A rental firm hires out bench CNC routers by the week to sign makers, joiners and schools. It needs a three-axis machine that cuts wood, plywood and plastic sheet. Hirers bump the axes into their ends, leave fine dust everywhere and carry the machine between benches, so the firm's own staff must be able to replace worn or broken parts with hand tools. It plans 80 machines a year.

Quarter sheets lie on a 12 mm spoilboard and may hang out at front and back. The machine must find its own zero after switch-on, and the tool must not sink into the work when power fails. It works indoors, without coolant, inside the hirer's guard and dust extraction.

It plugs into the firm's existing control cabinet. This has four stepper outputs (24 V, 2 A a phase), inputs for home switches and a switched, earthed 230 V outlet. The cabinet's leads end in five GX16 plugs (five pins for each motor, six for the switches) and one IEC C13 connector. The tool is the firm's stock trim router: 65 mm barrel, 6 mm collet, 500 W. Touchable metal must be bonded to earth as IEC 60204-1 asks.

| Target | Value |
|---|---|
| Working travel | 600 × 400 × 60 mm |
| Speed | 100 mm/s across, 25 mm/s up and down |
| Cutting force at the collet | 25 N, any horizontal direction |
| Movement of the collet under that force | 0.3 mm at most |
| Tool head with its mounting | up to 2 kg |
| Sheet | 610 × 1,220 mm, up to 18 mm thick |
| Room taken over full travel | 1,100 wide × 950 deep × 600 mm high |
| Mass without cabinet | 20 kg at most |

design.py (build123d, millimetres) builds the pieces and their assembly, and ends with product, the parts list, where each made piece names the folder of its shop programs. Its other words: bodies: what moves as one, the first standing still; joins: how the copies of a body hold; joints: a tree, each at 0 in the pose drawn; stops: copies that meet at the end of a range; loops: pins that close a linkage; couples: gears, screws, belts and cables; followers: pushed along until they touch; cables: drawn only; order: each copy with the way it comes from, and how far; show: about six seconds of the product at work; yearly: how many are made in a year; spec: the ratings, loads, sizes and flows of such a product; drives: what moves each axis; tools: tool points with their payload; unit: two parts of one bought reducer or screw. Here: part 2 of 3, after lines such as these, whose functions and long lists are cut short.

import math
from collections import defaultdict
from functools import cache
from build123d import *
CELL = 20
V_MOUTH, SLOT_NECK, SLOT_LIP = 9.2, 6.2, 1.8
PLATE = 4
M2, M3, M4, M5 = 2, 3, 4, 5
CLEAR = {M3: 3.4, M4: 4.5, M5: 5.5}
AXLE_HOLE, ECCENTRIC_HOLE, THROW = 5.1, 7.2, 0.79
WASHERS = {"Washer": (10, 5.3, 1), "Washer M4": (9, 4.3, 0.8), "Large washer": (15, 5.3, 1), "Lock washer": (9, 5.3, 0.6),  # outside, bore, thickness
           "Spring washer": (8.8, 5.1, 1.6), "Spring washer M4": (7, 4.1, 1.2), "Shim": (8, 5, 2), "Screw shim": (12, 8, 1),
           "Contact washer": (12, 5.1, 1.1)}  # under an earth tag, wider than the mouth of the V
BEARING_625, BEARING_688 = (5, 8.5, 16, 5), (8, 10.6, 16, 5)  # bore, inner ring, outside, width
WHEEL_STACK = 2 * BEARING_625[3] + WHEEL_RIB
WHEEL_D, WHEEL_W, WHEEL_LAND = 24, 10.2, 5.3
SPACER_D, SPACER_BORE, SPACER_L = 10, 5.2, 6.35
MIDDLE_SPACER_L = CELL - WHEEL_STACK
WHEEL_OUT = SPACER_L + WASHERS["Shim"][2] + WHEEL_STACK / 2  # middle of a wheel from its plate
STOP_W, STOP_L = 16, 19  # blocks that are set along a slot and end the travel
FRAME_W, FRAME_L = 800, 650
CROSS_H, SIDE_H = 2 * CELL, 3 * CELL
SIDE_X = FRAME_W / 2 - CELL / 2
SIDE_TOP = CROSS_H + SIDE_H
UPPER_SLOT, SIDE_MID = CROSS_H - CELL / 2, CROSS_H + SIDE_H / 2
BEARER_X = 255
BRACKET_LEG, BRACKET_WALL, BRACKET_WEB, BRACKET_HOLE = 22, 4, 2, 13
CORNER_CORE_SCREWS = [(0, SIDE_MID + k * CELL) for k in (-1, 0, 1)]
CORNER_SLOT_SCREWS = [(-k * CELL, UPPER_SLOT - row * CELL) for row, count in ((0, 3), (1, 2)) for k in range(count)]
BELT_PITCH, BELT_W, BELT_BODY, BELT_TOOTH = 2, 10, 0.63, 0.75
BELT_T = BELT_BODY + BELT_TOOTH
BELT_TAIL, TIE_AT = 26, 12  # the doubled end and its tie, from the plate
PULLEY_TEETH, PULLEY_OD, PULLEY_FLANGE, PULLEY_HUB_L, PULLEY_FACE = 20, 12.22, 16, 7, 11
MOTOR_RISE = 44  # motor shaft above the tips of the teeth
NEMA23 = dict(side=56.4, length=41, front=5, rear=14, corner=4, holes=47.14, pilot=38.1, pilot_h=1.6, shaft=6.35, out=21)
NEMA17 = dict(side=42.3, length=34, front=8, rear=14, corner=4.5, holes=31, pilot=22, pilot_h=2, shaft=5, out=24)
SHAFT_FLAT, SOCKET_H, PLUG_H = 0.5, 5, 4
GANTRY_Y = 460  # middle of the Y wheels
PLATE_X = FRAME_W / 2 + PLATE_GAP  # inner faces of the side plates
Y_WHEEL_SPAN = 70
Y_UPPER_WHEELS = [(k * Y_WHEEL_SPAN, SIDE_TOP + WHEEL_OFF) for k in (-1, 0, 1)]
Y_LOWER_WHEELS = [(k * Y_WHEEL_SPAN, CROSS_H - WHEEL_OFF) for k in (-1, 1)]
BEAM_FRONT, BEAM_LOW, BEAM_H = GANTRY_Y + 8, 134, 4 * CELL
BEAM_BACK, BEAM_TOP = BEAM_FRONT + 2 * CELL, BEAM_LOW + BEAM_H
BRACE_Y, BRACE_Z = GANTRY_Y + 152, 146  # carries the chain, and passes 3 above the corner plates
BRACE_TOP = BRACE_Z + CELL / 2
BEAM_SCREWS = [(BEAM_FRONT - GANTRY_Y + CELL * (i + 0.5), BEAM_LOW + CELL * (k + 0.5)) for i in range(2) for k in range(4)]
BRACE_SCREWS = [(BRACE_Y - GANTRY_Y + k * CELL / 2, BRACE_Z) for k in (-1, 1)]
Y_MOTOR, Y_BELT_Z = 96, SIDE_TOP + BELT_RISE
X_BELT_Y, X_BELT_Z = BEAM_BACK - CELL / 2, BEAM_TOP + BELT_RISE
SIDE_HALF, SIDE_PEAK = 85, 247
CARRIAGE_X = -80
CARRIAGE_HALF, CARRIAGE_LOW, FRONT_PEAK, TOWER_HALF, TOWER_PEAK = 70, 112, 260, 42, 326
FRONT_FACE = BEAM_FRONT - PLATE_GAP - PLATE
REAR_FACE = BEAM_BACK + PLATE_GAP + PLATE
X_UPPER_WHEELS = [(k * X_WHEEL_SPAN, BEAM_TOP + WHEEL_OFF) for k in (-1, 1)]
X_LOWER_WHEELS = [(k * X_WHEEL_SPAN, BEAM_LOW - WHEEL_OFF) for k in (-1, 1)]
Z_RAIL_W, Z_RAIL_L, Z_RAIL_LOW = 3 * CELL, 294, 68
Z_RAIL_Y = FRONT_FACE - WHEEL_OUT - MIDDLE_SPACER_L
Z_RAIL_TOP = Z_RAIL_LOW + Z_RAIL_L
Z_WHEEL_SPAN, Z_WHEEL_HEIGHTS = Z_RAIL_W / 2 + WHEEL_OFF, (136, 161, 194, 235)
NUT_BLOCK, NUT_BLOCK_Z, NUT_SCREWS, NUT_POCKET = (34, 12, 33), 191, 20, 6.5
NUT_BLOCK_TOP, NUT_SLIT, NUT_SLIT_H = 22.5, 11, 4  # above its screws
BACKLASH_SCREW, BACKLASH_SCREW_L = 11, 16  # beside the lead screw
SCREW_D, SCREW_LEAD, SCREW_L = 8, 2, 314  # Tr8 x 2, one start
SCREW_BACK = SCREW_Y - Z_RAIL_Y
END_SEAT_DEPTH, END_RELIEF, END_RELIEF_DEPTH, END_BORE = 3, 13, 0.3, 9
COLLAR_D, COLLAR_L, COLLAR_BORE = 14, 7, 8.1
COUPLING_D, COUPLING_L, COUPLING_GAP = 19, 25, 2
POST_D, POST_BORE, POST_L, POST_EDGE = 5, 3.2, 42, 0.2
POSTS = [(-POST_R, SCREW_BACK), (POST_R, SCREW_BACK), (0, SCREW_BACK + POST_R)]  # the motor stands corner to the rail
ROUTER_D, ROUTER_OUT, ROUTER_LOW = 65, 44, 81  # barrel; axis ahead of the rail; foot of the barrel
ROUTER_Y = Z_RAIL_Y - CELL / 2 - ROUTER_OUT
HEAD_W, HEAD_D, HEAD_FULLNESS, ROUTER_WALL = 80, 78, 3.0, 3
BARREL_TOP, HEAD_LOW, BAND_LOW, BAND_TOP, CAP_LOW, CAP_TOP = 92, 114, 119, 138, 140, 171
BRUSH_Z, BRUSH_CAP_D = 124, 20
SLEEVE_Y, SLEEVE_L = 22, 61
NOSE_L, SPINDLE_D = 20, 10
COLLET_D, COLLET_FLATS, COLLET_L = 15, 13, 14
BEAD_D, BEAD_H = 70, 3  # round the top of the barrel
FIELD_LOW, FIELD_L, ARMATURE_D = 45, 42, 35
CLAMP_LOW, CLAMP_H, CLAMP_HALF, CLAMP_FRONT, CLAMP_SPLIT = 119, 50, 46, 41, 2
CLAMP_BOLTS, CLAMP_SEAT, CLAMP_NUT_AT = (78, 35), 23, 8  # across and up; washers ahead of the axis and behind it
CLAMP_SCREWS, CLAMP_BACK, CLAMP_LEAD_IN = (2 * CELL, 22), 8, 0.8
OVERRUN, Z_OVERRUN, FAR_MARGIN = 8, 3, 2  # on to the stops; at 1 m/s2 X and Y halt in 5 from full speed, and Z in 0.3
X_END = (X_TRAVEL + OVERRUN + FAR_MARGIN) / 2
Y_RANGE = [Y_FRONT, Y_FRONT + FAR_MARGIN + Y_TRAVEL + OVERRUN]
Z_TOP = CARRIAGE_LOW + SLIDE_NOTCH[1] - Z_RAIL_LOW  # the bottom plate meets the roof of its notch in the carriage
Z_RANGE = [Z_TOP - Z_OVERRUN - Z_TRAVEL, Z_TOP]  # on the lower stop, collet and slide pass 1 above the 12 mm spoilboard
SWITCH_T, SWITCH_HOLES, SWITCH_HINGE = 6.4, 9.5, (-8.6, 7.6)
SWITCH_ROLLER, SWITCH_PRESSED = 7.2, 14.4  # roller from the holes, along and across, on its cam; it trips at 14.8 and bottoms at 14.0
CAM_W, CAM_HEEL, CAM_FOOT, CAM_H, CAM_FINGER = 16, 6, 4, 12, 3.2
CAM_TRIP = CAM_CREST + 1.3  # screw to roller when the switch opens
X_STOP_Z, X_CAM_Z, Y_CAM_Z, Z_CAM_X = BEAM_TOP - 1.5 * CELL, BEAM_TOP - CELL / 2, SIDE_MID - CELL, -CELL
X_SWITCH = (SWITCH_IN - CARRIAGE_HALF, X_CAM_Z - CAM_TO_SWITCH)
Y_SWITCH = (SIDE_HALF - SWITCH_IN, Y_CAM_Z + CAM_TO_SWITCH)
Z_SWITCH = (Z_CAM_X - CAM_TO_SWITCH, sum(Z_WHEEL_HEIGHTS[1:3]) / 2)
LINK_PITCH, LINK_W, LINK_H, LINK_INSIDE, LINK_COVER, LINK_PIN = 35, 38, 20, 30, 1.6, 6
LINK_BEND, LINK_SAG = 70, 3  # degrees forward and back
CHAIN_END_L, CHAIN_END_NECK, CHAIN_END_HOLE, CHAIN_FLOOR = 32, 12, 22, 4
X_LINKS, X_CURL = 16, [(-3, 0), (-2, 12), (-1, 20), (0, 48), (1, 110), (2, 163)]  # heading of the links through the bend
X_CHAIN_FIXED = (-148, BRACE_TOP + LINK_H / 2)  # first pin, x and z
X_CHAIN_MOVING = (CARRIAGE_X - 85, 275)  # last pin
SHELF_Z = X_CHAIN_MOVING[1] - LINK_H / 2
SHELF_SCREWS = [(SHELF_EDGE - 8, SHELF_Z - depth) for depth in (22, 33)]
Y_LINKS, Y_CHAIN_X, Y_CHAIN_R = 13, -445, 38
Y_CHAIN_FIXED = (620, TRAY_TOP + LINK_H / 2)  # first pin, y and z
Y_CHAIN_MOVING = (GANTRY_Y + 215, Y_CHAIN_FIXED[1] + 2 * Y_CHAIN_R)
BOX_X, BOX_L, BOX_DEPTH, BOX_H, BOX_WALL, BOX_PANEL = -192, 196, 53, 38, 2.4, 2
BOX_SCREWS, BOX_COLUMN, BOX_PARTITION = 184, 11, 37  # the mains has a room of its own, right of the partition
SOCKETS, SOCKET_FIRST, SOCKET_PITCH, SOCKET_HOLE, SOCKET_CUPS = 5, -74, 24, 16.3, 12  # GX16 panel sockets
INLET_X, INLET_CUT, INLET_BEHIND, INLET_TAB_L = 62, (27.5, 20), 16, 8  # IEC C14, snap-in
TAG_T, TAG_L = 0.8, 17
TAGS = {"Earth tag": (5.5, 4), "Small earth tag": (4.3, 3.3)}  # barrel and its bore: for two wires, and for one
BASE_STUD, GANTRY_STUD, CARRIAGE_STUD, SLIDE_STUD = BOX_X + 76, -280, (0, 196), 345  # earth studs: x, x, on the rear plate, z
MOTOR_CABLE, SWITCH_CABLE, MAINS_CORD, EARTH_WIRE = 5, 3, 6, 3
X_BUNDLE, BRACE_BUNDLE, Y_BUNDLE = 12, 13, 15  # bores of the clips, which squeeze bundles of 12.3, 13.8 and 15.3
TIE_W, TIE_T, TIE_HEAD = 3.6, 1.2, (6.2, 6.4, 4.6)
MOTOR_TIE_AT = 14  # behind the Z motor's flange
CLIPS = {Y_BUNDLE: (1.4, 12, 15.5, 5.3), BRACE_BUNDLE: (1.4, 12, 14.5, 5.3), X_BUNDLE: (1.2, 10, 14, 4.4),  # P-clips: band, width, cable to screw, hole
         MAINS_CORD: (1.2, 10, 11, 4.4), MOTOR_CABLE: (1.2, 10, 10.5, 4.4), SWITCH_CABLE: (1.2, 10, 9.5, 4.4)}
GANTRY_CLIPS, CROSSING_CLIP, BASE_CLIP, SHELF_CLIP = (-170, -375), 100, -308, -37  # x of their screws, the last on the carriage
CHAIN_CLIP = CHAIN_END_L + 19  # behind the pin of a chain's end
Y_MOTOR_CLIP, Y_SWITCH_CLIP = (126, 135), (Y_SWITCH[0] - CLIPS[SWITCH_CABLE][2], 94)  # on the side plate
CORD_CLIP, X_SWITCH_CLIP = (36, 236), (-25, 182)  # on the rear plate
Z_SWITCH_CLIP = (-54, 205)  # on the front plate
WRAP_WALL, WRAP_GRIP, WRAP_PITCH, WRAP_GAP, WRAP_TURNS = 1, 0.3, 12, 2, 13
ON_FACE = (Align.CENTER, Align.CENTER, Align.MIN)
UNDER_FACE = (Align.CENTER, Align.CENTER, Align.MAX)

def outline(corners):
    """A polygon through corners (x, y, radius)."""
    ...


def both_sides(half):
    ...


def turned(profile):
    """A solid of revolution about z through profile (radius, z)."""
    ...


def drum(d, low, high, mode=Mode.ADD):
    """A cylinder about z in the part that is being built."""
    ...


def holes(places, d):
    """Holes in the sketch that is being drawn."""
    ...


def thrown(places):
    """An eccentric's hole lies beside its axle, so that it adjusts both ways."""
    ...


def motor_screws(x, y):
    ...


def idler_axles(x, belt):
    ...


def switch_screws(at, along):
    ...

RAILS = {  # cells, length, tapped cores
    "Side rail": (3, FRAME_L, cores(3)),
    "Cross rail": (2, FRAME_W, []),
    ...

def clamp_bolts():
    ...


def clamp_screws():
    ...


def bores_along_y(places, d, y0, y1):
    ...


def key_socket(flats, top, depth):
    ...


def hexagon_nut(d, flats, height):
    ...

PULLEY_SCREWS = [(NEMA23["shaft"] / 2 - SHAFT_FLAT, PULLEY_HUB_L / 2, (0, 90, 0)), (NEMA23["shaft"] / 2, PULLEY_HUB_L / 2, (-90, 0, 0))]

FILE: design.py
def make_belt_tie():
    doubled = BELT_T + BELT_BODY
    with BuildPart() as tie:
        with BuildSketch(Plane.YZ):
            with Locations((0, BELT_T - doubled / 2)):
                RectangleRounded(BELT_W + 2 * TIE_T, doubled + 2 * TIE_T, TIE_T)
                Rectangle(BELT_W, doubled, mode=Mode.SUBTRACT)
        extrude(amount=TIE_W / 2, both=True)
        with Locations((0, 0, BELT_T + TIE_T / 2)):
            Box(*TIE_HEAD, align=ON_FACE)
    return tie.part


def make_lead_screw():
    return turned([(0, 0), (SCREW_D / 2 - 1, 0), (SCREW_D / 2, 1), (SCREW_D / 2, SCREW_L - 1), (SCREW_D / 2 - 1, SCREW_L), (0, SCREW_L)])


def make_nut_block():
    """About the screw, its back at +y; a slit frees its upper leaf."""
    width, depth, height = NUT_BLOCK
    places = [(k * NUT_SCREWS / 2, 0) for k in (-1, 1)]
    with BuildPart() as block:
        with Locations((0, 0, NUT_BLOCK_TOP)):
            Box(width, depth, height, align=UNDER_FACE)
        fillet(block.edges().filter_by(Axis.Y), 2)
        Cylinder(SCREW_D / 2, 2 * height, mode=Mode.SUBTRACT)
        with Locations((5, 0, NUT_SLIT)):
            Box(width, depth, NUT_SLIT_H, align=ON_FACE, mode=Mode.SUBTRACT)
        with Locations((BACKLASH_SCREW, 0)):
            drum(M5, NUT_SLIT, NUT_BLOCK_TOP, Mode.SUBTRACT)
        bores_along_y(places, AXLE_HOLE, -depth / 2, depth / 2)
        with BuildSketch(Plane.XZ.offset(depth / 2)):
            with Locations(*places):
                RegularPolygon(4.1, 6, major_radius=False, rotation=30)
        extrude(amount=-NUT_POCKET, mode=Mode.SUBTRACT)
    return block.part


def make_backlash_screw():
    """Grub screw and jam nut that spread the slit against the backlash."""
    # They are set, and reset as the nut wears, to a drag of 15 N mm: more than the 12 N mm by which the slide's weight would turn a screw without friction
    with BuildPart() as screw:
        drum(M5, NUT_SLIT, NUT_SLIT + BACKLASH_SCREW_L)
        key_socket(2.5, NUT_SLIT + BACKLASH_SCREW_L, 2.5)
        with Locations((0, 0, NUT_BLOCK_TOP)):
            add(hexagon_nut(M5, 8, 2.7))
    return screw.part


COUPLING_SCREWS = [(SCREW_D / 2, 4, (0, 90, 0)), (SCREW_D / 2, 4, (-90, 0, 0)),
                   (NEMA17["shaft"] / 2 - SHAFT_FLAT, COUPLING_L - 4, (0, 90, 0)), (NEMA17["shaft"] / 2, COUPLING_L - 4, (-90, 0, 0))]


def make_coupling():
    with BuildPart() as coupling:
        drum(COUPLING_D, 0, COUPLING_L)
        chamfer(coupling.edges().filter_by(GeomType.CIRCLE), 0.5)
        drum(NEMA17["shaft"], 0, COUPLING_L, Mode.SUBTRACT)
        drum(SCREW_D, 0, 16, Mode.SUBTRACT)
        with Locations(*[Location((0, 0, 8.5 + 2 * k), (0, 0, 180 * k)) * Location((5, 0, 0)) for k in range(5)]):  # slits
            Box(COUPLING_D + 2, COUPLING_D, 0.5, mode=Mode.SUBTRACT)
        with Locations(*[Location((0, 0, z), turn) for _, z, turn in COUPLING_SCREWS]):
            drum(M3, 0, COUPLING_D, Mode.SUBTRACT)
    return coupling.part


# ================================================================ trim router: foot of the barrel on z = 0, switch at -y
def head_section(z, width, depth, fullness=HEAD_FULLNESS):
    """A rounded square; fullness 2 is an ellipse."""
    turns = [math.radians(90 + a) for a in range(0, 360, 15)]
    reach = [(abs(math.cos(t)) ** fullness + abs(math.sin(t)) ** fullness) ** (-1 / fullness) for t in turns]
    points = [Vector(width / 2 * r * math.cos(t), depth / 2 * r * math.sin(t), z) for r, t in zip(reach, turns)]
    return Face(Wire([Edge.make_spline(points, periodic=True, parameters=list(range(len(points) + 1)))]))


def head(z, inset=0.0):
    return head_section(z, HEAD_W - 2 * inset, HEAD_D - 2 * inset)


def brush_seats():
    return [Location((0, 0, BRUSH_Z), (0, k * 90, 0)) for k in (-1, 1)]


def make_router_housing():
    bore = ROUTER_D - 2 * ROUTER_WALL
    with BuildPart() as housing:
        drum(ROUTER_D, 0, BARREL_TOP + 2)
        fillet(housing.edges().sort_by(Axis.Z)[0], 4)
        with BuildSketch(Plane.XZ):  # bead
            with Locations((BEAD_D / 2 - BEAD_H, BARREL_TOP)):
                SlotOverall(2 * BEAD_H, BEAD_H)
        revolve(axis=Axis.Z)
        steps = [(0, 0), (0.25, 0.12), (0.5, 0.5), (0.75, 0.88), (1, 1)]  # the barrel flares into the head
        loft([head_section(BARREL_TOP + (HEAD_LOW - BARREL_TOP) * h, ROUTER_D + 2 + (HEAD_W - ROUTER_D - 2) * f,
                           ROUTER_D + 2 + (HEAD_D - ROUTER_D - 2) * f, 2 + (HEAD_FULLNESS - 2) * f) for h, f in steps])
        extrude(head(HEAD_LOW), amount=BAND_LOW - HEAD_LOW, dir=(0, 0, 1))
        with BuildSketch(Plane.YZ):  # raised front panel
            Polygon((-28, BARREL_TOP + 3), (-36, BARREL_TOP + 4), (-36, BARREL_TOP + 8), (-38.5, BARREL_TOP + 11), (-40, BAND_LOW - 1), (-28, BAND_LOW - 1), align=None)
        extrude(amount=19, both=True)
        with Locations(*brush_seats()):  # collars under the brush caps
            drum(BRUSH_CAP_D + 8, bore / 2, HEAD_W / 2 + 2)
        with Locations((0, 0, BAND_LOW)):
            Box(2 * HEAD_W, 2 * HEAD_W, BAND_TOP, align=ON_FACE, mode=Mode.SUBTRACT)
        extrude(head(BAND_LOW, 1), amount=CAP_LOW - BAND_LOW, dir=(0, 0, 1))
        drum(bore, 10, CAP_LOW - 7, Mode.SUBTRACT)
        drum(26, 2, 10, Mode.SUBTRACT)  # bearing seats
        drum(19, CAP_LOW - 7, CAP_LOW - 1, Mode.SUBTRACT)
        drum(SPINDLE_D + 2, 0, CAP_LOW, Mode.SUBTRACT)
        with PolarLocations(22, 8, start_angle=22.5):  # the cooling air goes right through
            drum(9, 0, CAP_LOW, Mode.SUBTRACT)
        with Locations(*brush_seats()):
            drum(10, 0, HEAD_W, Mode.SUBTRACT)
            drum(BRUSH_CAP_D, HEAD_W / 2 - 5, HEAD_W, Mode.SUBTRACT)
    return housing.part


def make_router_band():
    with BuildPart() as band:
        extrude(head(BAND_LOW), amount=BAND_TOP - BAND_LOW, dir=(0, 0, 1))
        extrude(head(BAND_LOW - 1, 0.98), amount=CAP_LOW - BAND_LOW, dir=(0, 0, 1), mode=Mode.SUBTRACT)
        with Locations(*brush_seats()):
            drum(BRUSH_CAP_D, 0, HEAD_W, Mode.SUBTRACT)
    return band.part


SWITCH_Y, SWITCH_Z = -28.5, CAP_TOP - 8


def make_router_cap():
    rows = [(CAP_LOW + 3, 2), (CAP_LOW + 12, 3), (CAP_TOP - 9, 4.5), (CAP_TOP - 3, 7), (CAP_TOP, 12)]  # height, inset
    with BuildPart() as cap:
        loft([head(z, inset) for z, inset in rows])
        loft([head(CAP_LOW, -0.5), head(CAP_LOW + 3, 0.5)])
        with BuildSketch(Plane.XY.offset(CAP_LOW + 3)):  # hood round the switch
            with Locations((0, -24)):
                RectangleRounded(42, 29, 4)
        extrude(amount=CAP_TOP - CAP_LOW - 3.5)
        with BuildSketch(Plane.YZ):
            Polygon((-40, SWITCH_Z), (-22, SWITCH_Z), (-12, CAP_TOP + 1), (-40, CAP_TOP + 1), align=None)
        extrude(amount=16, both=True, mode=Mode.SUBTRACT)
        with BuildSketch(Plane.YZ):
            Polygon((-40, SWITCH_Z), (-26, CAP_TOP + 1), (-40, CAP_TOP + 1), align=None)
        extrude(amount=HEAD_W / 2, both=True, mode=Mode.SUBTRACT)
        loft([head(CAP_LOW - 1, 5), head(SWITCH_Z - 3, 7.5)], mode=Mode.SUBTRACT)
        with Locations(*[(k * 31, y, CAP_LOW + 11) for k in (-1, 1) for y in range(-13, 18, 6)]):  # air slots
            Box(22, 2.4, CAP_TOP - CAP_LOW, align=ON_FACE, mode=Mode.SUBTRACT)
        with Locations((0, 4, CAP_TOP - 1)):
            with GridLocations(30, 0, 2, 1):
                Box(2, 34, 2, align=ON_FACE, mode=Mode.SUBTRACT)
        with Locations((0, SWITCH_Y), (0, SLEEVE_Y)):
            drum(MAINS_CORD + 2, CAP_LOW + 5, CAP_TOP + 1, Mode.SUBTRACT)
    return cap.part


def make_router_switch():
    with BuildPart() as switch:
        with Locations((0, SWITCH_Y)):
            drum(MAINS_CORD + 2, SWITCH_Z - 14, SWITCH_Z)
            drum(12, SWITCH_Z, SWITCH_Z + 1.5)
            with Locations((0, 0, SWITCH_Z + 1.5)):
                Cone(2.2, 2.8, 9, align=ON_FACE)
    return switch.part


def make_router_sleeve():
    bore = MAINS_CORD / 2
    return turned([(bore, -14), (bore + 1, -14), (bore + 1, 0), (7, 0), (7, 10), (6.3, 11), (5, SLEEVE_L), (bore, SLEEVE_L)])


def make_router_field():
    # Laminated ring with its two coils
    with BuildPart() as field:
        drum(ROUTER_D - 2 * ROUTER_WALL, FIELD_LOW, FIELD_LOW + FIELD_L)
        with Locations((0, 0, FIELD_LOW)):
            Box(ROUTER_D, 50, FIELD_L, align=ON_FACE, mode=Mode.INTERSECT)
        with Locations(*[(k * 20, 0, FIELD_LOW + FIELD_L / 2) for k in (-1, 1)]):
            Box(10, 28, FIELD_L + 18)
        drum(ARMATURE_D + 1, 0, CAP_LOW, Mode.SUBTRACT)
    return field.part


def make_router_armature():
    """Spindle, fan, wound core and commutator."""
    top, shaft = FIELD_LOW + FIELD_L, SPINDLE_D / 2 - 0.02
    with BuildPart() as armature:
        add(turned([(3, 4 - NOSE_L), (SPINDLE_D / 2, 4 - NOSE_L), (SPINDLE_D / 2, -2), (shaft, -2), (shaft, 10), (6.5, 10), (6.5, 22), (26, 22), (26, 24), (6.5, 24), (6.5, FIELD_LOW - 12),
                    (13, FIELD_LOW - 10), (16, FIELD_LOW), (ARMATURE_D / 2, FIELD_LOW), (ARMATURE_D / 2, top), (16, top), (13, top + 10), (6, top + 14),
                    (6, BRUSH_Z - 8), (11, BRUSH_Z - 8), (11, BRUSH_Z + 7), (4.5, BRUSH_Z + 7), (4.5, CAP_LOW - 7), (3.48, CAP_LOW - 7),
                    (3.48, CAP_LOW - 1), (0, CAP_LOW - 1), (0, 6), (3, 6)]))
        with Locations((0, 0, 22)):
            with PolarLocations(19, 12):
                Box(13, 1.2, 8, align=UNDER_FACE)
    return armature.part


def make_router_bearings():
    with BuildPart() as bearings:
        for outside, bore, low, high in ((26, SPINDLE_D, 2, 10), (19, 7, CAP_LOW - 7, CAP_LOW - 1)):  # 6000 and 607
            drum(outside, low, high)
            drum(bore, low, high, Mode.SUBTRACT)
    return bearings.part


def make_router_brushes():
    """Two carbon brushes in their holders, each under a slotted cap."""
    with BuildPart() as brushes:
        with Locations(*brush_seats()):
            with Locations((0, 0, 11.05)):
                Box(8, 5, 5, align=ON_FACE)
            drum(10, 15, HEAD_W / 2 - 5)
            drum(BRUSH_CAP_D, HEAD_W / 2 - 5, HEAD_W / 2 + 1.5)
            with Locations((0, 0, HEAD_W / 2 + 1.5)):
                Box(1.6, BRUSH_CAP_D - 5, 3, mode=Mode.SUBTRACT)
    return brushes.part


def make_collet_nut():
    with BuildPart() as nut:
        drum(COLLET_D, 0, COLLET_L)
        chamfer(nut.edges().filter_by(GeomType.CIRCLE), 0.8)
        Box(COLLET_FLATS, COLLET_D + 2, COLLET_L, align=ON_FACE, mode=Mode.INTERSECT)  # for the spanner
        drum(6, 0, COLLET_L, Mode.SUBTRACT)
        drum(SPINDLE_D, 4, COLLET_L, Mode.SUBTRACT)
    return nut.part


# ================================================================ drag chain: along x from its pin, inside of the bend at +z
def chain_cheeks(start, end, pinned, eyed):
    """Side walls from start to end, in the part that is being built: pins at x = start, eyes at x = end."""
    r, inner, outer = LINK_H / 2, LINK_INSIDE / 2, LINK_W / 2
    middle, swing = (inner + outer) / 2, math.radians(90 - LINK_BEND)
    free = r + 0.3
    relief = [(0.3, -r - 1), (0.3, 0), (free * math.cos(swing), free * math.sin(swing)), (free / math.cos(swing) - (r + 1) * math.tan(swing), r + 1), (-r - 1, r + 1), (-r - 1, -r - 1)]
    for side in (-1, 1):
        layer = lambda y: Plane.XZ.offset(side * y)
        with BuildSketch(layer(inner)) as wall:
            with Locations(((start + end) / 2, 0)):
                Rectangle(end - start, LINK_H)
            with Locations(*[(x, 0) for x, used in ((start, pinned), (end, eyed)) if used]):
                Circle(r)
        extrude(wall.sketch, amount=side * (outer - inner))
        for x, way, used, y0, y1 in ((start, 1, pinned, middle - 0.1, outer), (end, -1, eyed, inner - 0.2, middle + 0.1)):
            if used:
                with BuildSketch(layer(y0)) as rebate:
                    with Locations((x, 0)):
                        Circle(free)
                        Polygon(*[(way * u, v) for u, v in relief[::way]], align=None)
                extrude(rebate.sketch, amount=side * (y1 - y0), mode=Mode.SUBTRACT)
        for x, used, d, mode in ((start, pinned, LINK_PIN, Mode.ADD), (end, eyed, LINK_PIN + 0.2, Mode.SUBTRACT)):
            if used:
                with BuildSketch(layer(middle - 0.1)) as pivot:
                    with Locations((x, 0)):
                        Circle(d / 2)
                extrude(pivot.sketch, amount=side * (outer - middle + 0.1), mode=mode)


def chain_cover(start, end, side, thick=LINK_COVER):
    with Locations(((start + end) / 2, 0, side * (LINK_H - thick) / 2)):
        Box(end - start, LINK_INSIDE, thick)


def make_chain_link():
    under = LINK_H / 2 - LINK_COVER - 0.2
    with BuildPart() as link:
        chain_cover(0.3, LINK_PITCH - 0.3, -1)
        chain_cover(7.5, LINK_PITCH - 7.5, 1)
        chain_cheeks(0, LINK_PITCH, True, True)
        with BuildSketch(Plane.XZ):  # a curved tongue shields the joint from chips
            Circle(under)
            Circle(under - 1.2, mode=Mode.SUBTRACT)
            Polygon((0, 0), (-LINK_H / 2, -LINK_H), (0, -LINK_H), align=None, mode=Mode.INTERSECT)
        extrude(amount=LINK_INSIDE / 2, both=True)
    return link.part


def chain_end(way):
    """The fixed end (way -1) has the eyes and its floor outside the bend, the moving end the pins and its floor inside."""
    near, far = way * CHAIN_END_NECK, way * CHAIN_END_L
    with BuildPart() as part:
        chain_cover(*sorted((near, far)), way, CHAIN_FLOOR)
        chain_cover(*sorted((way * 0.3, near)), -1)
        chain_cheeks(*sorted((0, far)), way > 0, way < 0)
        with Locations(*[(way * CHAIN_END_HOLE, k * CELL / 2) for k in (-1, 1)]):
            Cylinder(CLEAR[M5] / 2, LINK_H, mode=Mode.SUBTRACT)
    return part.part


def make_chain_fixed_end():
    return chain_end(-1)


def make_chain_moving_end():
    return chain_end(1)


# For each slide: links, first and last pin, the headings through the bend for a given ease, and a first guess of that ease.
CHAINS = {"x": (X_LINKS, X_CHAIN_FIXED, X_CHAIN_MOVING, lambda slope: X_CURL + [(X_CURL[-1][0] + 1, 180 - slope)], 6),
          "y": (Y_LINKS, Y_CHAIN_FIXED, Y_CHAIN_MOVING, lambda span: [(-span / 2, 0), (span / 2, 180)], math.pi * Y_CHAIN_R / LINK_PITCH)}


def chain_headings(slide, move):
    """Heading of each link with the slide moved: 0 is against its axis, 180 along it."""
    links, fixed, moving, curl_at, ease = CHAINS[slide]

    def headings(bend, ease):
        curl, found = curl_at(ease), []
        for k in range(links):
            s = min(max(k - bend, curl[0][0]), curl[-1][0])
            (s0, a0), (s1, a1) = next(pair for pair in zip(curl, curl[1:]) if s <= pair[1][0])
            found.append(a0 + (a1 - a0) * (s - s0) / (s1 - s0))
        return found

    def miss(bend, ease):
        return Vector(chain_pins(slide, headings(bend, ease))[-1]) - Vector(moving[0] + move, moving[1])

    bend, step = (links - 1) / 2 + (fixed[0] - moving[0] - move) / LINK_PITCH / 2, 0.01
    for _ in range(12):
        off = miss(bend, ease)
        by_bend, by_ease = (miss(bend + step, ease) - off) / step, (miss(bend, ease + step) - off) / step
        bend -= off.cross(by_ease).Z / by_bend.cross(by_ease).Z
        ease -= by_bend.cross(off).Z / by_bend.cross(by_ease).Z
    return headings(bend, ease)


def chain_pins(slide, headings):
    pins = [CHAINS[slide][1]]
    for a in map(math.radians, headings):
        pins.append((pins[-1][0] - LINK_PITCH * math.cos(a), pins[-1][1] + LINK_PITCH * math.sin(a)))
    return pins


def chain_bends(slide, move):
    headings = chain_headings(slide, move)
    return [b - a for a, b in zip([0] + headings, headings)]


# ================================================================ electrical fittings
def make_switch_case():
    """Lying on z = 0, lever at +y, terminals at -y."""
    with BuildPart() as case:
        with Locations((0, 2.2)):
            Box(19.8, 10.2, SWITCH_T, align=ON_FACE)
        with GridLocations(SWITCH_HOLES, 0, 2, 1):
            drum(2.35, 0, SWITCH_T, Mode.SUBTRACT)
        with Locations((-2.5, 5.9, SWITCH_T / 2)):
            Box(2.9, 2.8, 2.1, mode=Mode.SUBTRACT)
        with Locations((*SWITCH_HINGE, SWITCH_T / 2)):
            Cylinder(0.65, 3.8, mode=Mode.SUBTRACT)
    return case.part


def make_switch_terminals():
    with BuildPart() as tabs:
        with Locations(*[(x, -6.1, SWITCH_T / 2) for x in (-8, 0.8, 8)]):
            Box(0.5, 6.4, 2.8)
    return tabs.part


def make_switch_lever():
    with BuildPart() as lever:
        with Locations(Location((*SWITCH_HINGE, SWITCH_T / 2), (0, 0, 12.5))):
            Cylinder(0.6, 3.6)
            Box(16, 0.3, 3.6, align=(Align.MIN, Align.CENTER, Align.CENTER))
            with Locations((16, 2, 1.65), (16, 2, -1.65)):  # ears
                Box(2, 4.3, 0.3)
            with Locations((16, 3.4)):  # roller
                Cylinder(2.4, 3)
                Cylinder(0.6, 4)
        with Locations(Location((-2.5, 7.6, SWITCH_T / 2), (90, 0, 0))):  # plunger
            Cylinder(1, 2.6)
    return lever.part


def make_socket(pins):
    """GX16: the panel's back lies on z = 0, the plug comes from +z."""
    with BuildPart() as socket:
        add(turned([(0, -7.5), (8, -7.5), (8, -2.5), (9.5, -2.5), (9.5, 0), (8, 0), (8, 11.1), (7.6, 11.5), (6.6, 11.5), (6.6, 1), (0, 1)]))
        with Locations((0, 6.6, 1)):  # keyway
            Box(2.2, 1.2, 12, align=ON_FACE, mode=Mode.SUBTRACT)
        with PolarLocations(4, 5, start_angle=126):  # pins and solder cups
            drum(1.5, -SOCKET_CUPS, 9.5)
        if pins == 6:
            drum(1.5, -SOCKET_CUPS, 9.5)
    return socket.part


def make_socket_nut():
    with BuildPart() as nut:
        with BuildSketch(Plane.XY.offset(BOX_PANEL)):
            RegularPolygon(9, 6, major_radius=False)
            Circle(8, mode=Mode.SUBTRACT)
        extrude(amount=2)
    return nut.part


INLET_PINS = [(-7, -2), (7, -2), (0, 2)]  # the last is the earth


def make_mains_inlet():
    """IEC C14: the panel's face lies on z = 0, the cord comes from +z."""
    half = INLET_CUT[0] / 2
    with BuildPart() as inlet:
        with BuildSketch():
            RectangleRounded(31, 24, 2)
        extrude(amount=3)
        with BuildSketch():
            RectangleRounded(INLET_CUT[0] - 0.4, INLET_CUT[1] - 0.4, 2.3)
        extrude(amount=-INLET_BEHIND)
        with BuildSketch(Plane.XY.offset(3)):
            Polygon((-12.3, -8.3), (12.3, -8.3), (12.3, 3.3), (7.3, 8.3), (-7.3, 8.3), (-12.3, 3.3), align=None)
        extrude(amount=-16.5, mode=Mode.SUBTRACT)
        with Locations(*[(x, y, -14) for x, y in INLET_PINS]):
            Box(2, 4, 15.5, align=ON_FACE)
        with Locations(*[(x, y, -INLET_BEHIND) for x, y in INLET_PINS]):
            Box(0.8, 6.3, INLET_TAB_L, align=UNDER_FACE)
        for side in (-1, 1):  # snaps
            with BuildSketch(Plane.XZ):
                Polygon((side * (half - 0.5), -BOX_PANEL - 0.1), (side * (half + 1), -BOX_PANEL - 0.1), (side * (half - 0.5), -BOX_PANEL - 7), align=None)
            extrude(amount=4, both=True)
    return inlet.part


def make_spiral_wrap():
    """Round a motor's cable, along z from 0."""
    outside = MOTOR_CABLE / 2 + WRAP_WALL
    with BuildPart() as gap:
        with BuildSketch(Plane.XZ):
            with Locations((outside - WRAP_WALL / 2, 0)):
                Rectangle(2 * WRAP_WALL, WRAP_GAP)
        sweep(path=Edge.make_helix(WRAP_PITCH, WRAP_PITCH, outside), is_frenet=True)
    with BuildPart() as wrap:
        drum(2 * outside, 0, WRAP_TURNS * WRAP_PITCH)
        drum(MOTOR_CABLE - WRAP_GRIP, 0, WRAP_TURNS * WRAP_PITCH, Mode.SUBTRACT)
        for turn in range(-1, WRAP_TURNS):
            with Locations(Location((0, 0, (turn + 0.5) * WRAP_PITCH), (0, 0, 90))):
                add(gap.part, mode=Mode.SUBTRACT)
    return wrap.part


def clip_foot(d):
    return 2 * CLIPS[d][0] + 0.2


def make_p_clip(d):
    """Its screw stands on the origin, the cable runs along y at -x."""
    band, width, reach, hole = CLIPS[d]
    with BuildPart() as clip:
        with BuildSketch(Plane.XZ):
            with Locations((-reach, d / 2 + band)):
                Circle(d / 2 + band)
            with Locations((-reach, 0)):
                Rectangle(reach + width / 2, clip_foot(d), align=(Align.MIN, Align.MIN))
            holes([(-reach, d / 2 + band)], d)
        extrude(amount=width / 2, both=True)
        drum(hole, 0, clip_foot(d), Mode.SUBTRACT)
    return clip.part


MOTOR_TIE_CABLE = (NEMA17["side"] + MOTOR_CABLE) / 2


def make_cable_tie():
    """Round the Z motor's stator, and its cable at +y."""
    half, flat = NEMA17["side"] / 2, NEMA17["side"] / 2 - NEMA17["corner"]
    with BuildPart() as tie:
        with BuildSketch() as room:
            add(outline(both_sides([(flat, -half, 0), (half, -flat, 0), (half, flat, 0), (flat, half, 0), (MOTOR_CABLE / 2, half + MOTOR_CABLE + 0.1, 0)])))
        extrude(offset(room.sketch, TIE_T, mode=Mode.PRIVATE), amount=TIE_W / 2, both=True)
        extrude(room.sketch, amount=TIE_W, both=True, mode=Mode.SUBTRACT)
        with Locations(Location((0, half + MOTOR_CABLE + TIE_T / 2, 0), (-90, 0, 0))):
            Box(*TIE_HEAD, align=ON_FACE)
    return tie.part


def make_earth_tag(barrel, bore):
    """Lying on z = 0 round its screw, the wire at +x."""
    with BuildPart() as tag:
        drum(8, 0, TAG_T)
        Box(9, 3, TAG_T, align=(Align.MIN, Align.CENTER, Align.MIN))
        with Locations(Location((0, 0, barrel / 2), (0, 90, 0))):
            drum(barrel, 7, TAG_L)
            drum(bore, 9, TAG_L, Mode.SUBTRACT)
        drum(5.3, 0, TAG_T, Mode.SUBTRACT)
    return tag.part


# ================================================================ where every copy goes, and in which order
X, Y, Z = Vector(1, 0, 0), Vector(0, 1, 0), Vector(0, 0, 1)
PLACES, BODIES = defaultdict(list), defaultdict(list, base=[])
JOINS, HINGES, COUPLES, FOLLOWERS, LOOPS, GROUPS = [], [], [], [], [], []
THICK = {"Wheel spacer": SPACER_L, "Eccentric": SPACER_L, "Middle spacer": MIDDLE_SPACER_L,
         "Wheel": WHEEL_STACK, "Idler": WHEEL_STACK, "Lock nut": 0, **{name: size[2] for name, size in WASHERS.items()}}
FLAT, LOCKED, ON_PLASTIC = ["Washer"], ["Lock washer"], ["Washer", "Lock washer"]
# Screws and set screws with neither lock nut nor lock washer go in with medium thread lock, which no join names


def at(origin, z=Z, x=None):
    return Plane(origin, x_dir=x, z_dir=z).location


def xyz(vector):
    return [round(v, 4) for v in vector]


def fit(piece, body, place):
    """Gives a copy its place and its body, and returns its name."""
    PLACES[piece].append(place)
    BODIES[body].append(f"{piece}-{len(PLACES[piece])}")
    return BODIES[body][-1]


def hinge(name, on, point, axis, **words):
    HINGES.append({"name": name, "type": "hinge", "on": on, "moves": name, "at": xyz(point), "axis": xyz(axis), **words})


class Bench:
    """The steps that build one sub-assembly; what is added belongs to its body."""

    def __init__(self, name, body):
        self.name, self.body, self.steps = name, body, []

    def put(self, copies, way=Z, travel=40, then=None):
        way_in = {"path": [xyz(way * travel), xyz(then)]} if then else {"from": xyz(way), "travel": travel}
        self.steps.append({"put": list(copies), **way_in})
        return copies

    def add(self, piece, places, way=Z, travel=40, body=None, then=None):
        return self.put([fit(piece, body or self.body, place) for place in places], way, travel, then)

    def lay(self, copies, how):
        self.steps.append({"put": list(copies), "in_place": how})

    def screws(self, piece, seats, out, washers=(), travel=None, then=None):
        """Screws driven from out, each through washers that lie on its seat."""
        for washer in washers:
            self.add(washer, [at(seat, out) for seat in seats], out, travel or 10, then=then)
            seats = [seat + out * THICK[washer] for seat in seats]
        return self.add(piece, [at(seat, out) for seat in seats], out, travel or int(piece.split("x")[-1]) + 2, then=then)

    def tee_nuts(self, mouths, out, slot, travel, piece="Tee nut"):
        """Slid along the slot, to lie under the points mouths of a rail's face."""
        return self.add(piece, [at(p - out * SLOT_LIP, out, slot) for p in mouths], slot, travel)

    def clip(self, d, seat, out, side, screw="Cap screw M4x8", washers=("Washer M4",)):
        """A P-clip whose cable lies at side of its screw; returns the cable's way through it, along side x out."""
        band, width, reach, _ = CLIPS[d]
        self.add(f"P-clip {d}", [at(seat, out, -side)], out, 20)
        self.screws(screw, [seat + out * clip_foot(d)], out, washers)
        return [seat + side * reach + out * (d / 2 + band) + side.cross(out) * k * width / 2 for k in (-1, 1)]

    def set_screws(self, length, hub, seats, body):
        for tip, z, turn in seats:
            place = hub * Location((0, 0, z), turn) * Pos(0, 0, tip + length)
            self.add(f"Set screw M3x{length}", [place], Plane(place).z_dir, 12, body)

    def earth(self, seat, out, wire, piece="Earth tag"):
        """An earth stud, whose contact washer bites through the coat; returns the two points on which its wires leave towards wire."""
        tag = at(seat + out * THICK["Contact washer"], out, wire)
        self.add("Contact washer", [at(seat, out)], out, 10)
        self.add(piece, [tag], out, 10)
        self.screws("Button screw M5x8", [tag.position + out * TAG_T], out, FLAT + LOCKED)
        return [(tag * Pos(u, 0, TAGS[piece][0] / 2)).position for u in (TAG_L - 7, TAG_L)]

    def stack(self, pieces, feet, way, throw=None, runs=None):
        """Threads pieces on the bolts that stand at feet; runs is the slide and the track that turn a wheel."""
        for piece in pieces:
            if piece in ("Wheel", "Idler"):
                for foot in feet:
                    self.put(wheel(piece, self.body, foot + way * WHEEL_STACK / 2, way, *runs), way, 60)
            else:
                self.add(piece, [at(foot + throw * THROW, way, throw) if piece == "Eccentric" else at(foot, way) for foot in feet], way, 60)
            feet = [foot + way * THICK[piece] for foot in feet]
        return feet

    def done(self):
        GROUPS.append({"group": self.name, "steps": self.steps})
        return "@" + self.name


def wheel(kind, carrier, middle, axis, slide, track):
    """The three copies of a wheel, which comes with its bearings pressed in."""
    name, place = f"{kind.lower()} {len(PLACES[kind + ' tyre']) + 1}", at(middle, axis)
    copies = [fit(f"{kind} tyre", name, place), fit(f"{kind} bearings", name, place), fit(f"{kind} hub", carrier, place)]
    hinge(name, carrier, middle, axis)
    COUPLES.append({"follows": name, "drive": slide, "friction": True, "between": [copies[0], track]})
    return copies


def stepper(bench, kind, face, way, across, rotor, flat=1):
    """The socket faces across x way, and the shaft's flat faces across, or away from it."""
    copies = [fit(f"{kind} {part}", bench.body, at(face, way, across)) for part in ("flange", "stator", "cap", "plug")]
    bench.put(copies + [fit(f"{kind} shaft", rotor, at(face, way, across * flat))])
    hinge(rotor, bench.body, face, way)


def belt_drive(bench, name, slide, foot, way, belt):
    """Motor, pulley and two idlers on a plate; foot is on its outer face, level with the belt, and way points through it."""
    along, face, rotor = Z.cross(way), foot + Z * MOTOR_RISE, f"{name} rotor"
    motor = Bench(f"{name} motor", bench.body)
    stepper(motor, "Belt motor", face, way, -along, rotor)
    hub = at(face + way * (PLATE + WHEEL_OUT - PULLEY_HUB_L - 1 - PULLEY_FACE / 2), way, -along)
    pulley, = motor.add("Pulley", [hub], way, 25, rotor)
    motor.set_screws(5, hub, PULLEY_SCREWS, rotor)
    bench.put([motor.done()], -way, 40)
    corners = [face + along * u + Z * z for u, z in motor_screws(0, 0)]
    bench.add("Cap screw M5x16", [at(p - way * NEMA23["front"], -way) for p in corners], -way, 60)
    bench.stack(["Lock nut"], [p + way * PLATE for p in corners], way)
    axles = [foot + along * u + Z * z for u, z in idler_axles(0, 0)]
    bench.screws("Button screw M5x30", axles, -way)
    bench.stack(["Wheel spacer", "Shim", "Idler", "Lock nut"], [p + way * PLATE for p in axles], way, runs=(slide, belt))
    bight = fit("Belt bight", bench.body, at(foot + way * (PLATE + WHEEL_OUT), Z, along))
    # The pulley's teeth climb along the fixed belt, one pitch a tooth, and so drive the slide.
    ratio = math.copysign(360 / (PULLEY_TEETH * BELT_PITCH), along.dot(X + Y))
    COUPLES.append({"follows": rotor, "drive": slide, "ratio": ratio, "between": [pulley, belt], "belt": bight})
    return bight


def home_switch(bench, name, point, out, tip, roller, cam):
    """Its lever points towards tip, and cam presses it from the side roller; returns the place of the switch."""
    axis = tip.cross(roller)
    place = at(point + (out - axis) * SWITCH_T / 2, axis, tip)
    *_, lever = bench.put([fit("Switch case", bench.body, place), fit("Switch terminals", bench.body, place), fit("Switch lever", name, place)], out, 15)
    bench.screws("Cap screw M2x10", [point + out * SWITCH_T + tip * u for u, _ in switch_screws((0, 0), (1, 0))], out)
    hinge(name, bench.body, (place * Pos(*SWITCH_HINGE, SWITCH_T / 2)).position, -axis, range=[0, 10.5])
    FOLLOWERS.append({"joint": name, "between": [lever, cam], "toward": -1})  # by the switch's own spring
    return place


def home_cam(bench, mouth, out, finger, way):
    """It is pushed across its slot until the switch on its flank clicks, and 0.4 further; its tee nut lies in the rail already."""
    bench.add("Home cam", [at(mouth, out, finger)], way, 60)
    bench.screws("Button screw M5x10", [mouth + out * CAM_FOOT], out, FLAT)


def stop_blocks(bench, mouths, out, slot):
    """End stops of a slide; their tee nuts lie in the rail already."""
    bench.add("Stop block", [at(p, out, slot) for p in mouths], out, 20)
    bench.screws("Button screw M5x25", [p + out * STOP_L for p in mouths], out, LOCKED)


# ---------------------------------------------------------------- tracks: rails and belts
SIDES = (-1, 1)
side_rails = {s: fit("Side rail", "base", at((s * SIDE_X, FRAME_L / 2, SIDE_MID), Y, Z)) for s in SIDES}
beams = [fit("Beam", "gantry", at((0, BEAM_FRONT + CELL * (k + 0.5), BEAM_LOW + BEAM_H / 2), X, Z)) for k in range(2)]
z_rail = fit("Z rail", "slide", at((CARRIAGE_X, Z_RAIL_Y, Z_RAIL_LOW + Z_RAIL_L / 2), Z, X))
y_belts = {s: fit("Y belt", "base", at((s * SIDE_X, FRAME_L / 2, Y_BELT_Z), Z, Y)) for s in SIDES}
x_belt = fit("X belt", "gantry", at((0, X_BELT_Y, X_BELT_Z), Z, X))
Z_STOP, X_STOPS, Y_STOPS = "Stop block-1", ("Stop block-2", "Stop block-3"), ("Stop block-4", "Stop block-5")
Z_CAM, X_CAM, Y_CAM = "Home cam-1", "Home cam-2", "Home cam-3"
CAM_AHEAD = SWITCH_ROLLER + CAM_TRIP  # a cam's screw from the holes of its switch, when that opens

# ---------------------------------------------------------------- Z slide: rail, top plate and motor
rail_end = lambda u, v, z: Vector(CARRIAGE_X + u, Z_RAIL_Y + v, z)
on_screw = lambda z: rail_end(0, SCREW_BACK, z)
Z_MOTOR_FACE, Z_MOTOR_ACROSS = Z_RAIL_TOP + PLATE + POST_L, (-X - Y).normalized()
SEAT_LOW, SEAT_TOP = Z_RAIL_LOW - END_SEAT_DEPTH, Z_RAIL_TOP + END_SEAT_DEPTH
clamp_point = lambda x, y, z: Vector(CARRIAGE_X + x, ROUTER_Y + y, CLAMP_LOW + z)
z_stop = rail_end(-CELL, CELL / 2, FRONT_PEAK + STOP_W / 2 - Z_RANGE[0])  # the work lies on a spoilboard on the bearers
z_cam = rail_end(Z_CAM_X, CELL / 2, Z_SWITCH[1] - CAM_AHEAD - (Z_TOP - Z_OVERRUN))
z_stud = rail_end(-CELL, CELL / 2, SLIDE_STUD)


def z_end(name, face, inward, seat):
    """An end plate with its bearing."""
    bench = Bench(name, "slide")
    bench.add("End plate", [at(rail_end(0, 0, face), inward, X * inward.Z)])
    place = at(on_screw(seat), inward)
    bench.put([fit("Screw bearing inner ring", "lead screw", place), fit("Screw bearing outer ring", "slide", place)], inward, 15)
    return bench.done()


slide = Bench("slide", "slide")
slide.put([z_rail])
slide.tee_nuts([clamp_point(x, ROUTER_OUT, z) for x, z in clamp_screws()], -Y, -Z, 120)
slide.tee_nuts([z_stop, z_stud], Y, Z, 100)
slide.tee_nuts([z_cam], Y, -Z, 40)
slide.put([z_end("top plate", Z_RAIL_TOP + PLATE, -Z, SEAT_TOP)], Z, 20)

slide.screws("Button screw M5x16", [rail_end(u, v, Z_RAIL_TOP + PLATE) for u, v in RAILS["Z rail"][2]], Z)
slide.add("Motor post", [at(rail_end(u, v, Z_RAIL_TOP + PLATE)) for u, v in POSTS])
z_motor = Bench("Z motor", "slide")
stepper(z_motor, "Screw motor", on_screw(Z_MOTOR_FACE), -Z, Z_MOTOR_ACROSS, "lead screw", -1)
coupling_place = at(on_screw(Z_RAIL_TOP + PLATE + COUPLING_GAP), Z, -Z_MOTOR_ACROSS)
z_motor.add("Coupling", [coupling_place], -Z, 20, "lead screw")
z_motor.set_screws(5, coupling_place, COUPLING_SCREWS[2:], "lead screw")
slide.put([z_motor.done()], Z, 60)
slide.screws("Cap screw M3x50", [rail_end(u, v, Z_RAIL_TOP) for u, v in POSTS], -Z)
stop_blocks(slide, [z_stop], Y, Z)
slide_earth = slide.earth(z_stud, Y, -Z, "Small earth tag")

# ---------------------------------------------------------------- X carriage: rear plate, front plate, Z slide
on_front = lambda u, z, y=0: Vector(CARRIAGE_X + u, FRONT_FACE + y, z)
on_rear = lambda u, z, y=0: Vector(CARRIAGE_X + u, REAR_FACE + y, z)

tower = Bench("rear plate", "carriage")
tower.add("Rear plate", [at(on_rear(0, 0), -Y, X)])
x_bight = belt_drive(tower, "X", "x", on_rear(0, X_BELT_Z), -Y, x_belt)
x_switch = home_switch(tower, "x home", on_rear(*X_SWITCH), Y, -X, Z, X_CAM)
tower.add("Chain bracket", [at(on_rear(0, SHELF_Z), Z, X)], Y, 20)
tower.screws("Cap screw M4x8", [on_rear(u, z, PLATE) for u, z in SHELF_SCREWS], Y)
carriage_earth = tower.earth(on_rear(*CARRIAGE_STUD), Y, Z)
cord_clip = tower.clip(MAINS_CORD, on_rear(*CORD_CLIP), Y, X)[::-1]
x_switch_clip = tower.clip(SWITCH_CABLE, on_rear(*X_SWITCH_CLIP), Y, -X)[::-1]

# With the belt untied, the slide's bottom plate off and the two lower bolts drawn the carriage lifts off the beam, and the screw heads behind its front plate lie open.
carriage = Bench("carriage", "carriage")
carriage.add("Front plate", [at(on_front(0, 0, PLATE), -Y, X)])
z_switch = home_switch(carriage, "z home", on_front(*Z_SWITCH), -Y, -Z, X, Z_CAM)
z_switch_clip = carriage.clip(SWITCH_CABLE, on_front(*Z_SWITCH_CLIP), -Y, -X)
carriage.screws("Button screw M5x40", [on_front(s * Z_WHEEL_SPAN, z, PLATE) for s in SIDES for z in Z_WHEEL_HEIGHTS], Y)
for s, spacer in zip(SIDES, ("Wheel spacer", "Eccentric")):
    carriage.stack([spacer, "Middle spacer", "Shim", "Wheel", "Lock nut"], [on_front(s * Z_WHEEL_SPAN, z) for z in Z_WHEEL_HEIGHTS], -Y, Z, ("z", z_rail))
nut_place = at(on_screw(NUT_BLOCK_Z), Z, X)
carriage.put([fit("Nut block", "carriage", nut_place), fit("Backlash screw", "carriage", nut_place * Pos(BACKLASH_SCREW)),
              fit("Lead screw", "lead screw", at(on_screw(Z_RAIL_LOW - PLATE)))], -Y, 50)
carriage.add("Lock nut", [at(on_front(s * NUT_SCREWS / 2, NUT_BLOCK_Z, NUT_POCKET - NUT_BLOCK[1]), -Y, Z) for s in SIDES], -Y, 50)
carriage.screws("Button screw M5x16", [on_front(s * NUT_SCREWS / 2, NUT_BLOCK_Z, PLATE) for s in SIDES], Y)
collars = []
for seat, way in ((SEAT_LOW, Z), (SEAT_TOP, -Z)):  # each collar bears on a bearing's inner ring through a shim
    shim = on_screw(seat) + way * BEARING_688[3]
    collars.append(at(shim + way * THICK["Screw shim"], way, Y))
    carriage.add("Lock collar", collars[-1:], -way, 40, "lead screw")
    carriage.add("Screw shim", [at(shim, way)], -way, 40, "lead screw")
carriage.put([slide.done()], Z, 330)
carriage.body = "slide"
home_cam(carriage, z_cam, Y, Z, -Z)
carriage.body = "carriage"
carriage.put([z_end("bottom plate", Z_RAIL_LOW - PLATE, Z, SEAT_LOW)], -Z, 20)
carriage.add("Button screw M5x16", [at(rail_end(u, v, Z_RAIL_LOW - PLATE), -Z) for u, v in RAILS["Z rail"][2]], -Z, 18, "slide")
for place in collars:
    carriage.set_screws(3, place, [(SCREW_D / 2, COLLAR_L / 2, (0, 90, 0))], "lead screw")
carriage.set_screws(5, coupling_place, COUPLING_SCREWS[:2], "lead screw")
carriage.screws("Cap screw M5x65", [on_front(*p) for p in X_UPPER_WHEELS + X_LOWER_WHEELS], -Y, FLAT)
for wheels, spacer in ((X_UPPER_WHEELS, "Wheel spacer"), (X_LOWER_WHEELS, "Eccentric")):
    feet = carriage.stack([spacer, "Shim", "Wheel", "Middle spacer"], [on_front(*p, PLATE) for p in wheels], Y, X, ("x", beams[0]))
    carriage.stack(["Wheel", "Shim"], feet, Y, runs=("x", beams[1]))
carriage.add("Wheel spacer", [at(on_rear(*p, -PLATE), -Y) for p in X_UPPER_WHEELS], Y, 30)
carriage.add("Eccentric", [at(on_rear(*p, -PLATE), -Y, X) for p in thrown(X_LOWER_WHEELS)], Y, 30)
carriage.put([tower.done()], Y, 60)
carriage.stack(["Washer", "Lock nut"], [on_rear(*p) for p in X_UPPER_WHEELS + X_LOWER_WHEELS], Y)

# ---------------------------------------------------------------- gantry: two side plates on beam and brace
on_side = lambda s, u, z, out=0: Vector(s * (PLATE_X + out), GANTRY_Y + u, z)
cheeks, y_bights = {}, {}
for s, name in zip(SIDES, ("left", "right")):
    cheek = cheeks[s] = Bench(f"{name} plate", "gantry")
    cheek.add("Side plate", [at(on_side(s, 0, 0, PLATE / 2) - X * PLATE / 2, X, Y)])
    cheek.screws("Button screw M5x30", [on_side(s, *p, PLATE) for p in Y_UPPER_WHEELS + Y_LOWER_WHEELS], X * s)
    for wheels, spacer in ((Y_UPPER_WHEELS, "Wheel spacer"), (Y_LOWER_WHEELS, "Eccentric")):
        cheek.stack([spacer, "Shim", "Wheel", "Lock nut"], [on_side(s, *p) for p in wheels], X * -s, Y, ("y", side_rails[s]))
    y_bights[s] = belt_drive(cheek, f"{name} Y", "y", on_side(s, Y_MOTOR, Y_BELT_Z, PLATE), X * -s, y_belts[s])
y_switch = home_switch(cheeks[-1], "y home", on_side(-1, *Y_SWITCH, PLATE), -X, Y, -Z, Y_CAM)
y_switch_clip = cheeks[-1].clip(SWITCH_CABLE, on_side(-1, *Y_SWITCH_CLIP, PLATE), -X, Y)
y_motor_clip = cheeks[-1].clip(MOTOR_CABLE, on_side(-1, *Y_MOTOR_CLIP, PLATE), -X, -Z)

x_stops = [Vector(s * (X_END + CARRIAGE_HALF + STOP_W / 2), BEAM_BACK, X_STOP_Z) for s in SIDES]
y_end = GANTRY_Y + Y_RANGE[1] + STOP_W / 2
y_stops = [(Vector(-FRAME_W / 2, y_end + SIDE_HALF, SIDE_MID), -X),  # the left one meets the plate, the right one the last wheel
           (Vector(SIDE_X, y_end + Y_WHEEL_SPAN + WHEEL_D / 2, SIDE_TOP), Z)]
x_cam = Vector(OVERRUN - X_END + X_SWITCH[0] - CAM_AHEAD, BEAM_BACK, X_CAM_Z)
y_cam = Vector(-FRAME_W / 2, GANTRY_Y + Y_RANGE[1] - OVERRUN + Y_SWITCH[0] + CAM_AHEAD, Y_CAM_Z)
*gantry_clips, gantry_stud = [Vector(x, BRACE_Y + CELL, BRACE_Z) for x in (*GANTRY_CLIPS, GANTRY_STUD)]
chain_feet = [Vector(X_CHAIN_FIXED[0] + CHAIN_END_HOLE, BRACE_Y + s * CELL / 2, BRACE_TOP) for s in SIDES]
crossing_seat, chain_clip_seat = [Vector(x, BRACE_Y + CELL / 2, BRACE_TOP) for x in (CROSSING_CLIP, X_CHAIN_FIXED[0] + CHAIN_CLIP)]

gantry = Bench("gantry", "gantry")
gantry.put([cheeks[-1].done()])
for beam in beams:
    gantry.put([beam], X, 60)
gantry.add("Brace", [at((0, BRACE_Y, BRACE_Z), X, Y)], X, 60)
gantry.screws("Button screw M5x16", [on_side(-1, *p, PLATE) for p in BEAM_SCREWS], -X)
gantry.add("Chain arm", [at(on_side(-1, 0, 0, PLATE), X, Y)], -X, 20)
gantry.screws("Button screw M5x20", [on_side(-1, *p, 2 * PLATE) for p in BRACE_SCREWS], -X, LOCKED)
for mouths, out in ((x_stops + [x_cam], Y), (gantry_clips + [gantry_stud], Y), (chain_feet, Z)):
    gantry.tee_nuts(mouths, out, X, 2 * PLATE_X)
gantry.tee_nuts([chain_clip_seat, crossing_seat], Z, X, 2 * PLATE_X, "Tee nut M4")
gantry.put([carriage.done()], X, 600)
gantry.put([cheeks[1].done()], X, 60)
gantry.screws("Button screw M5x16", [on_side(1, *p, PLATE) for p in BEAM_SCREWS + BRACE_SCREWS], X)
stop_blocks(gantry, x_stops, Y, X)
home_cam(gantry, x_cam, Y, X, Z)
gantry_earth = gantry.earth(gantry_stud, Y, X)
for s, name, (mouth, out) in zip(SIDES, ("left", "right"), y_stops):
    track = Bench(f"{name} rail", "base")
    track.put([side_rails[s]])
    track.tee_nuts([mouth], out, Y, 80)
    stop_blocks(track, [mouth], out, Y)
    if s < 0:
        track.tee_nuts([y_cam], out, Y, 80)
        home_cam(track, y_cam, out, -Y, out)
    gantry.put([track.done()], Y, FRAME_L)

# ---------------------------------------------------------------- base
ENDS = ((0, -1), (FRAME_L, 1))  # y of an end face, and the way out
BRACKET_SIDES = [(BEARER_X, -1), (BEARER_X, 1), (-BEARER_X, -1)]  # bearer, and its side
on_corner = lambda s, y, u, z: Vector(s * (SIDE_X + u), y, z)
on_back = lambda x, out=0: Vector(x, FRAME_L + out, UPPER_SLOT)
box_feet = [on_back(BOX_X + s * BOX_SCREWS / 2) for s in SIDES]
bracket_corners = {way: [(Vector(x + s * CELL / 2, y - way * CELL, UPPER_SLOT), X * s) for x, s in BRACKET_SIDES] for y, way in ENDS}

machine = Bench("machine", "base")
machine.add("Bearer", [at((s * BEARER_X, FRAME_L / 2, CROSS_H / 2), Y, Z) for s in SIDES])
for y, way in ENDS:
    out, corners = Y * way, bracket_corners[way]
    machine.add("Tee nut", [at(p - out * BRACKET_HOLE - side * SLOT_LIP, side, Y) for p, side in corners], out, 30)
    machine.add("Cross rail", [at((0, y - way * CELL / 2, CROSS_H / 2), X, Z)], out, 30)
    machine.tee_nuts([p + side * BRACKET_HOLE for p, side in corners], -out, X, FRAME_W)
    if way > 0:
        machine.tee_nuts(box_feet + [on_back(BASE_CLIP), on_back(BASE_STUD)], out, -X, FRAME_W / 2)
    for s in SIDES:
        machine.tee_nuts([on_corner(s, y, *p) for p in CORNER_SLOT_SCREWS], out, X * s, 70)
    machine.add("Angle bracket", [at(p, side.cross(-out), side) for p, side in corners], Z, 40)
    for p, side in corners:
        machine.screws("Button screw M5x10", [p + side * BRACKET_HOLE - out * BRACKET_WALL], -out, LOCKED, 30, Z * 30)
        machine.screws("Button screw M5x10", [p - out * BRACKET_HOLE + side * BRACKET_WALL], side, LOCKED, 30, Z * 30)
machine.put([gantry.done()], Z, 120)
for y, way in ENDS:
    out, face = Y * way, y + way * PLATE
    machine.add("Corner plate", [at((s * SIDE_X, y + (way + s) * PLATE / 2, 0), Y * -s, X * s) for s in SIDES], out, 20)
    machine.screws("Button screw M5x16", [on_corner(s, face, *p) for s in SIDES for p in CORNER_CORE_SCREWS], out)
    machine.screws("Button screw M5x10", [on_corner(s, face, *p) for s in SIDES for p in CORNER_SLOT_SCREWS], out, LOCKED)

# ---------------------------------------------------------------- belts
for belt, bight, place, span, body in [*[(y_belts[s], y_bights[s], place, FRAME_L, "base") for s, place in zip(SIDES, PLACES["Y belt"])],
                                       (x_belt, x_bight, PLACES["X belt"][0], 2 * PLATE_X, "gantry")]:
    ties = [fit("Belt tie", body, place * Pos(s * (span / 2 - TIE_AT))) for s in SIDES]
    machine.lay([belt], "threaded")
    machine.lay([bight], "threaded")  # one length with the belt
    machine.lay(ties, "tied")
    JOINS.extend([tie, belt, "tie"] for tie in ties)

# ---------------------------------------------------------------- router in its clamp
machine.body = "slide"
router = at((CARRIAGE_X, ROUTER_Y, ROUTER_LOW), Z, X)
machine.add("Clamp body", [at(clamp_point(0, 0, 0), Z, X)], -Y, 60)
# Each screw of the clamp is drawn until its spring washer lies flat: 420 N on an M5 and 210 N on an M4, or 2.7 and 4.4 MPa on the plastic.
# That holds clamp and barrel with 420 N each, 1.8 times the slide's thrust, and 0.3 of creep costs a quarter of it.
machine.screws("Button screw M5x16", [clamp_point(x, ROUTER_OUT - CLAMP_BACK, z) for x, z in clamp_screws()], -Y, ["Large washer", "Spring washer"], 60)
for s in SIDES:
    for piece, y in (("Washer M4", CLAMP_NUT_AT), ("Lock nut M4", CLAMP_NUT_AT + THICK["Washer M4"])):
        machine.add(piece, [at(clamp_point(x, y, z), Y, X) for x, z in clamp_bolts() if s * x > 0], X * -s, 25, then=X * -s * 25 - Y * 40)
machine.put([fit(f"Router {part}", "slide", router) for part in ("housing", "band", "cap", "switch", "field", "bearings", "brushes")]
            + [fit("Router sleeve", "slide", router * Pos(0, SLEEVE_Y, CAP_TOP)), fit("Router armature", "spindle", router)], -Y, 80)
machine.add("Collet nut", [router * Pos(0, 0, -NOSE_L)], -Z, 15, "spindle", -Y * 40)
machine.add("Clamp cap", [at(clamp_point(0, 0, 0), Z, X)], -Y, 50)
machine.screws("Cap screw M4x40", [clamp_point(x, -CLAMP_SEAT, z) for x, z in clamp_bolts()], -Y, ["Washer M4", "Spring washer M4"])
hinge("spindle", "slide", router.position, Z)
motor_tie = PLACES["Screw motor stator"][0] * Pos(0, 0, -MOTOR_TIE_AT)
machine.lay([fit("Cable tie", "slide", motor_tie)], "tied")
JOINS.append(["Cable tie-1", "Screw motor stator-1", "tie"])

# ---------------------------------------------------------------- drag chains and cable clips
LINK_BENDS = {}


def drag_chain(slide, still, moving, axis, line):
    """Ends and links of a chain that runs along axis through line; returns the cables' way through it, from the moving end."""
    headings = chain_headings(slide, 0)
    pins = [line + axis * s + Z * z for s, z in chain_pins(slide, headings)]
    place = lambda pin, heading: at(pin, Z, -axis) * Rot(0, -heading, 0)
    machine.add("Chain fixed end", [place(pins[0], 0)], Z, 15, still)
    machine.add("Chain moving end", [place(pins[-1], 180)], Z, 15, moving)
    names = [f"link {len(PLACES['Chain link']) + k + 1}" for k in range(len(headings))]
    LINK_BENDS[slide] = dict(zip(names, chain_bends(slide, 0)))
    for name, before, pin, heading in zip(names, [still] + names, pins, headings):
        bend = LINK_BENDS[slide][name]
        machine.lay([fit("Chain link", name, place(pin, heading))], "threaded")  # each link snaps over the next one's pins
        hinge(name, before, pin, Z.cross(axis), range=[round(-bend - (LINK_SAG if before in names else 0), 2), round(LINK_BEND - bend, 2)], limp=True)
    LOOPS.append({"between": [names[-1], moving], "at": xyz(pins[-1]), "axis": xyz(Z.cross(axis))})
    middles = [(name, [(a + b) / 2]) for name, a, b in zip(names, pins, pins[1:])]
    return pins[-1] + axis * CHAIN_END_HOLE, middles[::-1], pins[0] + axis * CHAIN_END_HOLE


def bolt_down(seats):
    """Bolts an end of the Y chain and its clip to a plate; returns the cables' way through the clip, forward."""
    machine.screws("Button screw M5x16", [p + Z * CHAIN_FLOOR for p in seats[:2]], Z, FLAT)
    way = machine.clip(Y_BUNDLE, seats[2], Z, -X, "Button screw M5x16", FLAT)
    machine.add("Lock nut", [at(p - Z * PLATE, -Z) for p in seats], -Z, 12)
    return way[::-1]


x_chain_in, x_chain_links, x_chain_out = drag_chain("x", "gantry", "carriage", X, Y * BRACE_Y)
machine.body = "carriage"
